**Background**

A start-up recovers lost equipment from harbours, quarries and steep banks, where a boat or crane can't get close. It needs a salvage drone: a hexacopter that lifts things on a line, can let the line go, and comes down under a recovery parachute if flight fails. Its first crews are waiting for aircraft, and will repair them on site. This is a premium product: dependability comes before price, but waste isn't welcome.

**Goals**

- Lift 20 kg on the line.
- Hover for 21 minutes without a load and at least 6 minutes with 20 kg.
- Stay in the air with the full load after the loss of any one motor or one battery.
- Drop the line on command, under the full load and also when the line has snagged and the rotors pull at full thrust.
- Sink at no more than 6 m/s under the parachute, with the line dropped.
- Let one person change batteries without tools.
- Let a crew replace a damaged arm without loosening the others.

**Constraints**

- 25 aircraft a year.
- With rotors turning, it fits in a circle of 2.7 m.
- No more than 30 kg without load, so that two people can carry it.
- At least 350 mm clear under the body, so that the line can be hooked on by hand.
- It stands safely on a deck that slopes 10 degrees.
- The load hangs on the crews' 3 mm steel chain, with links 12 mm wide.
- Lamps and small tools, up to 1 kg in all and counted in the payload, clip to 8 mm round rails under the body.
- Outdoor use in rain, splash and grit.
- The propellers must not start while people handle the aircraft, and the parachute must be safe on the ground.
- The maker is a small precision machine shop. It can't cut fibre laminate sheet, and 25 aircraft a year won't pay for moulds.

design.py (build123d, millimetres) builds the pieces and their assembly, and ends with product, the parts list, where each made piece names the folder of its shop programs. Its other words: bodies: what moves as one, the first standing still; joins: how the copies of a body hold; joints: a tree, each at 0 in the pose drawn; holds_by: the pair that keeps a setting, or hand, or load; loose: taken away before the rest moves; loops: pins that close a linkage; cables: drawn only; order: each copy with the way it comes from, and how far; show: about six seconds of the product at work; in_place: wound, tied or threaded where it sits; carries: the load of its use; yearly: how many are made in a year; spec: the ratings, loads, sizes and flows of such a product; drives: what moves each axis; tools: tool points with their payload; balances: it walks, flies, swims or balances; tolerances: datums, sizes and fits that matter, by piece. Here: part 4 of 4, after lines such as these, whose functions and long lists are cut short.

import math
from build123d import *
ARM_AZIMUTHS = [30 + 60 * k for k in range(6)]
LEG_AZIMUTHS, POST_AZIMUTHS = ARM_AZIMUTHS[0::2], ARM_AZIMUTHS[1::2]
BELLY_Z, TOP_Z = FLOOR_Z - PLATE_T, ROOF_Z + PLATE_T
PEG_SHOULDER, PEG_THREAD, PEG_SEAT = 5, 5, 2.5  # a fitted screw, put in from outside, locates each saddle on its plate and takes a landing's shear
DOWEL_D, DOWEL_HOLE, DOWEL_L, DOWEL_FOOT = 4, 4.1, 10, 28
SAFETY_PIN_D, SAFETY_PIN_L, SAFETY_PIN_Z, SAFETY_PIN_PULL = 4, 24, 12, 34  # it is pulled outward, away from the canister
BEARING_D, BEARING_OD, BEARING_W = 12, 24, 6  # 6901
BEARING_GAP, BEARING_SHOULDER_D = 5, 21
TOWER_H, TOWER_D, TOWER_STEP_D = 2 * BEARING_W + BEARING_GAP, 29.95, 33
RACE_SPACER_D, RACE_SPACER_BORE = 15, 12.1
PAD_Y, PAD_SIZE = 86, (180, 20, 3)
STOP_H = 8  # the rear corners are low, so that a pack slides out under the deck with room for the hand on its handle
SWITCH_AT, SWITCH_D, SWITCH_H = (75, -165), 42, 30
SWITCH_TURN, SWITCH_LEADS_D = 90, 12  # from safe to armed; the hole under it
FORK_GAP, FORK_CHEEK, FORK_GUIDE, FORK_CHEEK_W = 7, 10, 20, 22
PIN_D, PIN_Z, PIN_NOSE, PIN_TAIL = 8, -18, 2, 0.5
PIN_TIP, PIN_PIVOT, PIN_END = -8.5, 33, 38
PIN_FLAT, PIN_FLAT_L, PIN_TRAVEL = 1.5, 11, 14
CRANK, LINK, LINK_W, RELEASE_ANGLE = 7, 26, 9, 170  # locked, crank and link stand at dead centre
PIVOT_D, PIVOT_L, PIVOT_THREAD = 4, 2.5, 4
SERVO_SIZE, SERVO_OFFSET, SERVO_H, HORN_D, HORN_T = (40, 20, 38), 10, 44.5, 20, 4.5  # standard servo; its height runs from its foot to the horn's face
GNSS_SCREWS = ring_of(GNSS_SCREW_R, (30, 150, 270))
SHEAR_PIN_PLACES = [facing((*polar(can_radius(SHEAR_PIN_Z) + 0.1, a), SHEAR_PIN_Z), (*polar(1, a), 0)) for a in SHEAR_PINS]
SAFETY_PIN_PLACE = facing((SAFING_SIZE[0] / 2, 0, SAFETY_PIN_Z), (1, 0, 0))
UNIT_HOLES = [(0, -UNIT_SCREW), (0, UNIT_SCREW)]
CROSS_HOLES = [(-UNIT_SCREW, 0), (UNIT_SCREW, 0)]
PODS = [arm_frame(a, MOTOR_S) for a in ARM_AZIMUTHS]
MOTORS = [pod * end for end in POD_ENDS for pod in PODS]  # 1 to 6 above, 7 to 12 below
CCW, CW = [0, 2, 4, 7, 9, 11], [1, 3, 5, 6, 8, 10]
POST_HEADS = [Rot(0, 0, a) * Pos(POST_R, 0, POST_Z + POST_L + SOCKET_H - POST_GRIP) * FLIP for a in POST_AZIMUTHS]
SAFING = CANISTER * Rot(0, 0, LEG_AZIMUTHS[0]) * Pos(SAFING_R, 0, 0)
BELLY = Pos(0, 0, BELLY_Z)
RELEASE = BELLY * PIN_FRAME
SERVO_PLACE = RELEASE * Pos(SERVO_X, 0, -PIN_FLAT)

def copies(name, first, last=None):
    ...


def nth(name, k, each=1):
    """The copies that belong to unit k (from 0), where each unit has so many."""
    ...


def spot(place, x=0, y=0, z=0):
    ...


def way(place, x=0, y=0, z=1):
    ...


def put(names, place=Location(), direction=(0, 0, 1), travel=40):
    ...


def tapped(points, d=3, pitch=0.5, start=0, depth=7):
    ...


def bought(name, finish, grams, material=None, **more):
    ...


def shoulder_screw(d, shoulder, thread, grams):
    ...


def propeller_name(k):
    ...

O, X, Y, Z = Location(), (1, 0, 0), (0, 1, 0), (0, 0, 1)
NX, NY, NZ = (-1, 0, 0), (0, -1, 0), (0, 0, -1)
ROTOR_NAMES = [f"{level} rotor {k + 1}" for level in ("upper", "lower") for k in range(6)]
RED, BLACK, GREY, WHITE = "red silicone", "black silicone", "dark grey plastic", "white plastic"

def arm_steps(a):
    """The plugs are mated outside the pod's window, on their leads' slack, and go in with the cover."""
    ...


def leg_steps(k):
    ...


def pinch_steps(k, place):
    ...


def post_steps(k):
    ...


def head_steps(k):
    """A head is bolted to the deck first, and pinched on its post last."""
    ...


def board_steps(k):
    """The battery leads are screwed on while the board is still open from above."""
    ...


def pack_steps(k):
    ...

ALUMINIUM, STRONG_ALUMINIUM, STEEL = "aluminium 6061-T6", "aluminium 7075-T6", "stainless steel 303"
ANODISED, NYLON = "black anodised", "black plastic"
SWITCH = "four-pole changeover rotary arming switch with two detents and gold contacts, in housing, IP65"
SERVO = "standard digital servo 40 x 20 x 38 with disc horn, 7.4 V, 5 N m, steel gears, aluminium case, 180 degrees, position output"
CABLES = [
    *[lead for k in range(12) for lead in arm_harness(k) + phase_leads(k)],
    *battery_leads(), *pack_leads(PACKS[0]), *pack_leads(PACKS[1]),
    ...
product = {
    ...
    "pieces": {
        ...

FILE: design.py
        "Battery strap": bought("hook-and-loop battery strap 25 mm", "black fabric", 20, "fabric", flexible=True),  # drawn closed, without buckle and overlap
        "Damper": bought("self-adhesive silicone damper 10 x 6", "grey rubber", 0.6, "silicone"),
        "Flight controller": bought("flight controller with three IMUs and two barometers, 16 outputs, 5 V 2.5 W", GREY, 60),
        "GNSS receiver": bought("GNSS receiver with compass, 5 V", GREY, 45, threads=tapped(GNSS_SCREWS)),
        "Radio": bought("2.4 GHz control and video radio, 5 V", GREY, 75, threads=tapped(UNIT_HOLES)),
        "Arming switch": bought(SWITCH, GREY, 40, threads=tapped(CROSS_HOLES)),
        "Arming knob": bought(SWITCH, GREY, 10),
        "Rangefinder": bought("laser rangefinder, 5 V", NYLON, 25, threads=tapped(UNIT_HOLES)),
        "Beacon": bought("remote identification beacon, 5 V", GREY, 25),
        "Camera": bought("downward camera, 5 V", "aluminium", 45, threads=tapped(CROSS_HOLES)),
        "Servo case": bought(SERVO, NYLON, 77),
        "Servo output": bought(SERVO, "aluminium", 6, threads=tapped([(-CRANK, 0)], depth=HORN_T)),
        "Pivot screw, thread lock": shoulder_screw(PIVOT_D, PIVOT_L, PIVOT_THREAD, 1.2),
        "Fitted screw, thread lock": shoulder_screw(DOWEL_D, PEG_SHOULDER, PEG_THREAD, 1.5),
        "Guide bush": bought("PTFE-lined bronze plain bush 8 x 10 x 20", "bronze", 4.5, "phosphor bronze"),
        "Cheek bush": bought("PTFE-lined bronze plain bush 8 x 10 x 10", "bronze", 2.2, "phosphor bronze"),
        "Arm dowel": bought("coiled spring pin ISO 8750 4 x 10", "stainless steel", 0.6, "stainless spring steel 301"),
        "Clamp dowel": bought("coiled spring pin ISO 8750 4 x 8", "stainless steel", 0.5, "stainless spring steel 301"),
        "Post pin": bought("coiled spring pin ISO 8750 3 x 26", "stainless steel", 0.9, "stainless spring steel 301"),
        "Compression limiter": bought("headed compression limiter M3, 5 x 5", "stainless steel", 0.6, STEEL),
        "Deck limiter": bought("headed compression limiter M3, 5 x 7", "stainless steel", 0.8, STEEL),
        "Lid insert": {"bought": "INSERT M2.5x4"},
        # Thread lock is a dry patch, which does the plastics no harm
        "Hatch screw, thread lock": {"bought": "ISO7380 M3x6"},
        "Cover screw, thread lock": {"bought": "ISO7380 M3x5", "finish": "blackened steel"},
        "Terminal screw, thread lock": {"bought": "ISO7380 M5x8"},
        "Clip screw": {"bought": "ISO4762 M3x10"},
        "Hub screw, thread lock": {"bought": "ISO4762 M4x10"},
        "Saddle bolt, thread lock": {"bought": "ISO4762 M4x30"},
        "Clamp screw, thread lock": {"bought": "ISO4762 M3x10"},
        "Plate bolt, thread lock": {"bought": "ISO4762 M3x35"},
        "Flange bolt, thread lock": {"bought": "ISO4762 M3x40"},
        "Leg bolt": {"bought": "ISO4762 M3x45"},
        "Pod bolt": {"bought": "ISO4762 M3x55"},
        "Controller screw, thread lock": {"bought": "ISO4762 M2.5x6"},
        "Lug screw, thread lock": {"bought": "ISO7380 M3x8", "finish": "stainless steel"},
        "Stack screw, thread lock": {"bought": "ISO7380 M3x20"},
        "Canister screw, thread lock": {"bought": "ISO7380 M4x12"},
        **{f"{name} nut": {"bought": "ISO10511 M3"} for name in ("Pod", "Leg", "Pinch", "Deck", "Clip")},
        **{f"{name} screw, thread lock": {"bought": "ISO7380 M3x8"} for name in ("Safing", "Trigger", "Board", "Tray", "GNSS", "Unit", "Camera", "Servo")},
        **{name: {"bought": "ISO7380 M3x16"} for name in ("Propeller screw, thread lock", "Pinch screw")},
        "Deck screw": {"bought": "ISO7380 M3x16", "finish": "stainless steel"},
        "Mast screw, thread lock": {"bought": "ISO7380 M3x10"},
        "Bumper screw": {"bought": "TAPPING 2.2x6.5"},
        **{f"{name} screw, thread lock": {"bought": "ISO7380 M4x10"} for name in ("Shaft", "Fork")},
        **{f"{name} screw": {"bought": "TAPPING 2.9x9.5"} for name in ("Guide", "Battery", "Bulkhead", "Hanger")},
    },
    "bodies": {
        "frame": ["Lower hub plate-1"],
        **{name: [propeller_name(k), *nth("Propeller screw, thread lock", k, 4), *nth("Bearing inner ring", k, 2), *nth("Race spacer", k, 2),
                  *(f"{piece}-{k + 1}" for piece in ("Rotor bell", "Motor magnet ring", "Motor shaft", "Shaft cap", "Shaft screw, thread lock", "Pressure plate"))] for k, name in enumerate(ROTOR_NAMES)},
        "knob": ["Arming knob-1"],
        "safety pin": ["Safety pin-1"],
        "crank": ["Servo output-1", "Pivot screw, thread lock-2"],
        "link": ["Release link-1"],
        "pin": ["Release pin-1", "Pivot screw, thread lock-1"],
    },
    "joins": [
        *[[f"Root saddle-{k + 1}", f"Arm tube-{k % 6 + 1}", "clamp"] for k in range(12)],
        *[[f"Arm dowel-{k}", f"Root saddle-{k}", "press"] for k in range(1, 13)],
        *[[dowel, half, "press"] for k in range(6) for dowel, half in zip(nth("Clamp dowel", k, 2), nth("Tube clamp", k, 4)[0 if k < 3 else 2:])],
        *[[f"Post pin-{k + 1}", f"Post-{k % 3 + 1}", "press"] for k in range(6)],
        *[[tie, "Post-1", "tie"] for tie in copies("Lead tie", 1, 2)],
        *[[plug, f"Pod cover-{k + 1}", "snap"] for k in range(6) for plug in nth("Controller plug", k, 2)],
        *[[f"Arm socket-{k}", f"Controller plug-{k}", "press"] for k in range(1, 13)],  # by its sprung contacts
        *[[terminal, f"Distribution board-{k + 1}", "solder"] for k in range(2) for terminal in nth("Terminal", k, 4)],
        *[[f"Terminal barrier-{k}", f"Distribution board-{k}", "glue"] for k in (1, 2)],  # a bead of silicone keeps it from fretting; the terminals key it
        *[[f"Pod-{k}", f"Arm tube-{k}", "glue"] for k in range(1, 7)],
        *[[f"Arm plug-{k}", f"Arm tube-{k}", "press"] for k in range(1, 7)],
        *[[potting, f"Motor base-{k + 1}", "glue"] for k in range(12) for potting in nth("Lead potting", k, 3)],
        *[[f"Motor stator-{k}", f"Motor base-{k}", "glue"] for k in range(1, 13)],
        *[[f"Motor magnet ring-{k}", f"Rotor bell-{k}", "glue"] for k in range(1, 13)],
        *[[f"Thermal pad-{k}", f"Motor base-{k}", "glue"] for k in range(1, 13)],  # tacky, and squeezed by the board's screws
        *[[ring, f"Motor base-{k + 1}", "press"] for k in range(12) for ring in nth("Bearing outer ring", k, 2)],  # a light press with retaining compound, which holds when hot
        *[[half, f"Arm tube-{ARM_AZIMUTHS.index(a) + 1}", "clamp"] for k, a in enumerate(LEG_AZIMUTHS + POST_AZIMUTHS) for half in nth("Tube clamp", k, 4)],
        *[[f"{one}-{k}", f"{other}-{k}", how] for k in range(1, 4) for one, other, how in
          (("Leg tube", "Leg socket", "glue"), ("Foot", "Leg tube", "press"), ("Post foot", "Post", "clamp"), ("Post head", "Post", "clamp"))],
        *[[insert, "Canister lid-1", "press"] for insert in copies("Lid insert", 1, 3)],  # knurled and melted in
        ["Guide bush-1", "Release fork-1", "press"], ["Cheek bush-1", "Release fork-1", "press"],
        ["Pusher-1", "Ejector-1", "rests"], ["Canopy-1", "Pusher-1", "rests"],
        ["Trigger receiver-1", "Deck-1", "glue"], ["Beacon-1", "Battery tray-1", "glue"],  # by double-sided tape
        *[[f"{one}-{k}", f"{other}-{k}", how] for k in (1, 2) for one, other, how in
          (("Cushion", "Battery cells", "glue"), ("Cushion", "Battery case", "press"), ("Battery handle", "Battery case", "sew"))],
        *[[end, f"Battery cells-{k + 1}", "glue"] for k in range(2) for end in nth("End cushion", k, 4)],
        *[[end, f"Bulkhead-{k + 1}", "glue"] for k in range(2) for end in nth("End cushion", k, 4)[2:]],
        *[[f"Battery plug-{k}", f"Battery socket-{k}", "press"] for k in (1, 2)],  # its sprung contacts hold it, and it is pulled by hand
        *[[pad, "Battery tray-1", "glue"] for pad in copies("Battery pad", 1, 2)],
        *[[strap, held, "tie"] for strap in copies("Battery strap", 1, 2) for held in copies("Battery case", 1, 2)],
        *[[damper, other, "glue"] for damper in copies("Damper", 1, 4) for other in ("Hatch-1", "Flight controller-1")],
        *[[hanger, f"Payload rail-{k + 1}", "glue"] for k in range(2) for hanger in nth("Rail hanger", k, 2)],
    ],
    "joints": [
        *[{"name": name, "type": "hinge", "on": "frame", "moves": name, "at": spot(MOTORS[k], z=TOWER_H / 2), "axis": way(PODS[k % 6])} for k, name in enumerate(ROTOR_NAMES)],
        {"name": "release", "type": "hinge", "on": "frame", "moves": "crank", "at": spot(SERVO_PLACE, z=HORN_T + 3.5), "axis": way(RELEASE), "range": [0, RELEASE_ANGLE]},
        {"name": "link", "type": "hinge", "on": "crank", "moves": "link", "at": spot(RELEASE, PIN_PIVOT + LINK, 0, -PIN_FLAT - PIVOT_L / 2), "axis": way(RELEASE)},
        {"name": "pin", "type": "slide", "on": "frame", "moves": "pin", "at": spot(BELLY, (FORK_GAP + FORK_GUIDE) / 2, 0, PIN_Z), "axis": [1, 0, 0], "range": [0, PIN_TRAVEL]},  # crank and link end its stroke; it has no stops of its own
        {"name": "arming", "type": "hinge", "on": "frame", "moves": "knob", "at": [*SWITCH_AT, TOP_Z + SWITCH_H - 5], "axis": [0, 0, 1], "range": [0, SWITCH_TURN],
         "holds_by": ["Arming switch-1", "Arming knob-1"]},
        {"name": "safing", "type": "slide", "on": "frame", "moves": "safety pin", "at": spot(SAFING * SAFETY_PIN_PLACE, z=-SAFETY_PIN_L / 2), "axis": way(SAFING, *X),
         "range": [0, SAFETY_PIN_PULL], "loose": True, "holds_by": ["Safing switch-1", "Safety pin-1"]},
        # The ejector fires once, shears the lid off and throws pusher and canopy out; that stroke is no joint here
    ],
    "loops": [{"between": ["link", "pin"], "at": spot(RELEASE, PIN_PIVOT, 0, -PIN_FLAT - PIVOT_L / 2), "axis": way(RELEASE)}],
    "drives": [
        *[{"joint": name, "by": [f"Motor stator-{k + 1}", f"Motor magnet ring-{k + 1}"], "rated": 3.2, "peak": 4.5, "speed": 24000} for k, name in enumerate(ROTOR_NAMES)],
        {"joint": "release", "by": ["Servo case-1", "Servo output-1"], "rated": 1.7, "peak": 5, "speed": 300},
    ],
    "tools": [{"on": "Release fork-1", "at": spot(BELLY, z=PIN_Z), "payload_kg": 20}],
    "cables": CABLES,
    "order": [
        {"put": ["Lower hub plate-1"]},
        {"group": "fork", "steps": [{"put": ["Release fork-1"]}, put(["Guide bush-1"], O, X, 25), put(["Cheek bush-1"], O, NX, 12)]},
        put(["@fork"], O, NZ, 15), put(copies("Fork screw, thread lock", 1, 4), travel=15),
        put(copies("Stack screw, thread lock", 1, 6), O, NZ, 60), put(copies("Board collar", 1, 6), travel=25), *board_steps(0), *board_steps(1),
        put(copies("Lead clip", 1, 2), travel=10), put(copies("Clip screw", 1, 2), travel=15), put(copies("Clip nut", 1, 2), O, NZ, 12),
        put(["Servo case-1", "Servo output-1"], O, NZ, 30), put(copies("Servo screw, thread lock", 1, 4), O, NY, 25), put(["Release pin-1"], O, NX, 65),
        put(["Release link-1"], O, NY, 12), put(copies("Pivot screw, thread lock", 1, 2), O, NY, 12),
        put(copies("Rail hanger", 1, 4), O, NZ, 10), put(copies("Hanger screw", 1, 8), travel=12), put(copies("Payload rail", 1, 2), O, NX, 210),
        put(["Rangefinder-1"], travel=15), put(copies("Unit screw, thread lock", 5, 6), O, NZ, 12),
        put(copies("Spacer", 13, 16), travel=10), put(copies("Camera screw, thread lock", 3, 6), O, NZ, 12),
        {"group": "camera", "steps": [{"put": ["Camera plate-1"]}, put(["Camera-1"], travel=25), put(copies("Camera screw, thread lock", 1, 2), O, NZ, 25)]},
        put(["@camera"], travel=30), put(copies("Camera screw, thread lock", 7, 10), travel=30),
        # Until the hub is shut, each arm can swing on its lower fitted screw; so the upper ones go in one by one, and the hub screws last
        *[step for k in range(6) for step in ({"group": f"arm {k + 1}", "steps": arm_steps(k)}, put([f"@arm {k + 1}"], travel=70), put(nth("Fitted screw, thread lock", k), O, NZ, 15))],
        {"group": "hub top", "steps": [
            {"put": ["Upper hub plate-1"]}, put(copies("Spacer", 7, 12), travel=10), put(copies("Tray screw, thread lock", 1, 6), O, NZ, 12),
            put(["Radio-1"], travel=10), put(["Arming switch-1", "Arming knob-1"], travel=10), put(copies("Unit screw, thread lock", 1, 4), O, NZ, 12),
            {"group": "mast", "steps": [{"put": ["Mast-1"]}, put(["GNSS receiver-1"], travel=10), put(copies("GNSS screw, thread lock", 1, 3), O, NZ, 12)]},
            put(["@mast"], travel=10), put(copies("Mast screw, thread lock", 1, 2), travel=20)]},
        put(["@hub top"], travel=60), put(copies("Fitted screw, thread lock", 7, 12), travel=15),
        put(copies("Hub screw, thread lock", 1, 24), O, NZ, 50), put(copies("Hub screw, thread lock", 25, 48), travel=30),
        put(["Hatch-1"], travel=10), put(copies("Hatch screw, thread lock", 1, 4), travel=12), put(copies("Damper", 1, 4), travel=10), put(["Flight controller-1"], travel=25),
        *[step for k in range(3) for step in leg_steps(k) + post_steps(k)],
        {"group": "tray", "steps": [{"put": ["Battery tray-1"]}, put(copies("Battery guide", 1, 2) + copies("Battery stop", 1, 2) + copies("Battery pad", 1, 2) + ["Beacon-1"], travel=10),
                                    put(copies("Guide screw", 1, 8), O, NZ, 12)]},
        put(["@tray"], travel=60), put(copies("Tray screw, thread lock", 7, 12), travel=12),
        {"group": "parachute deck", "steps": [
            {"put": ["Deck-1"]}, *[step for k in range(3) for step in head_steps(k)], put(["Parachute canister-1"], travel=10), put(["Ejector-1"], travel=160), put(copies("Canister screw, thread lock", 1, 4), O, NZ, 15),
            put(["Pusher-1"], travel=160), put(["Canopy-1"], travel=160),
            {"group": "lid", "steps": [{"put": ["Canister lid-1"]}, *[put(nth("Lid insert", k), place, Z, 10) for k, place in enumerate(SHEAR_PIN_PLACES)]]}, put(["@lid"], travel=20),
            *[put(nth("Shear pin", k), place, Z, 14) for k, place in enumerate(SHEAR_PIN_PLACES)],
            put(["Trigger unit-1", "Trigger receiver-1"], travel=10), put(copies("Trigger screw, thread lock", 1, 4), O, NZ, 12),
            put(["Safing switch-1", "Safety pin-1"], travel=10), put(copies("Safing screw, thread lock", 1, 2), O, NZ, 12)]},
        put(["@parachute deck"], travel=35), *[step for k in range(3) for step in pinch_steps(k + 3, POST_HEADS[k])], {"put": copies("Lead tie", 1, 2), "in_place": "wound"},
        *[step for k in range(12) for step in (put([propeller_name(k)], MOTORS[k], Z, 30), put(nth("Pressure plate", k), MOTORS[k], Z, 10), put(nth("Propeller screw, thread lock", k, 4), MOTORS[k], Z, 20))],
        *[step for k, side in enumerate((-1, 1)) for step in ({"group": f"pack {k + 1}", "steps": pack_steps(k)},
                                                              {"put": [f"@pack {k + 1}"], "path": [[0, 0, STOP_H - PAD_SIZE[2] + 1], [0, 40, 0], [side * 120, 0, 0], [side * 180, 0, 25]]})],
        {"put": copies("Battery strap", 1, 2), "in_place": "wound"}, put(copies("Battery plug", 1, 2), O, Y, 15),
    ],
    "show": [
        {"move": {"safing": SAFETY_PIN_PULL}, "seconds": 0.5},
        {"move": {"arming": SWITCH_TURN}, "seconds": 0.5},
        {"move": {name: (1 if k in CCW else -1) * 540 for k, name in enumerate(ROTOR_NAMES)}, "seconds": 1.5},
        {"move": {**{name: (1 if k in CCW else -1) * 1620 for k, name in enumerate(ROTOR_NAMES)}, "release": RELEASE_ANGLE}, "seconds": 2, "steady": True},
        {"move": {**{name: (1 if k in CCW else -1) * 2520 for k, name in enumerate(ROTOR_NAMES)}, "release": 0}, "seconds": 2, "steady": True},
    ],
    "carries": [{"on": ["Release pin-1"], "newtons": 200}],
    "tolerances": {  # spacer and shoulder match within the bearings' end play, so that the cap's screw doesn't load the balls
        "Race spacer": {"datums": [[RACE_SPACER_D / 2 - 0.7, 0, 0]], "features": [{"at": [RACE_SPACER_D / 2 - 0.7, 0, BEARING_GAP], "place": 0.02}]},
        "Motor base": {"datums": [[BEARING_SHOULDER_D / 2 + 0.7, 0, BEARING_W]], "features": [{"at": [BEARING_SHOULDER_D / 2 + 0.7, 0, TOWER_H - BEARING_W], "place": 0.02}]}},
    "spec": {"grams": 23000, "volts": 44.4, "watts": 3300, "run_hours": 0.35, "use": "outdoor", "rpm": 4000,
             "work": [{"drive": "release", "by": "motor", "out": "pin", "travel": PIN_TRAVEL, "newtons": 125, "rated": 1700},  # 20 kg on a gritty strop, at the servo's rated torque
                      {"drive": "release", "by": "motor", "out": "pin", "travel": PIN_TRAVEL, "newtons": 440, "rated": 5000}]},  # full thrust on a snagged line, 700 N, at its peak
}
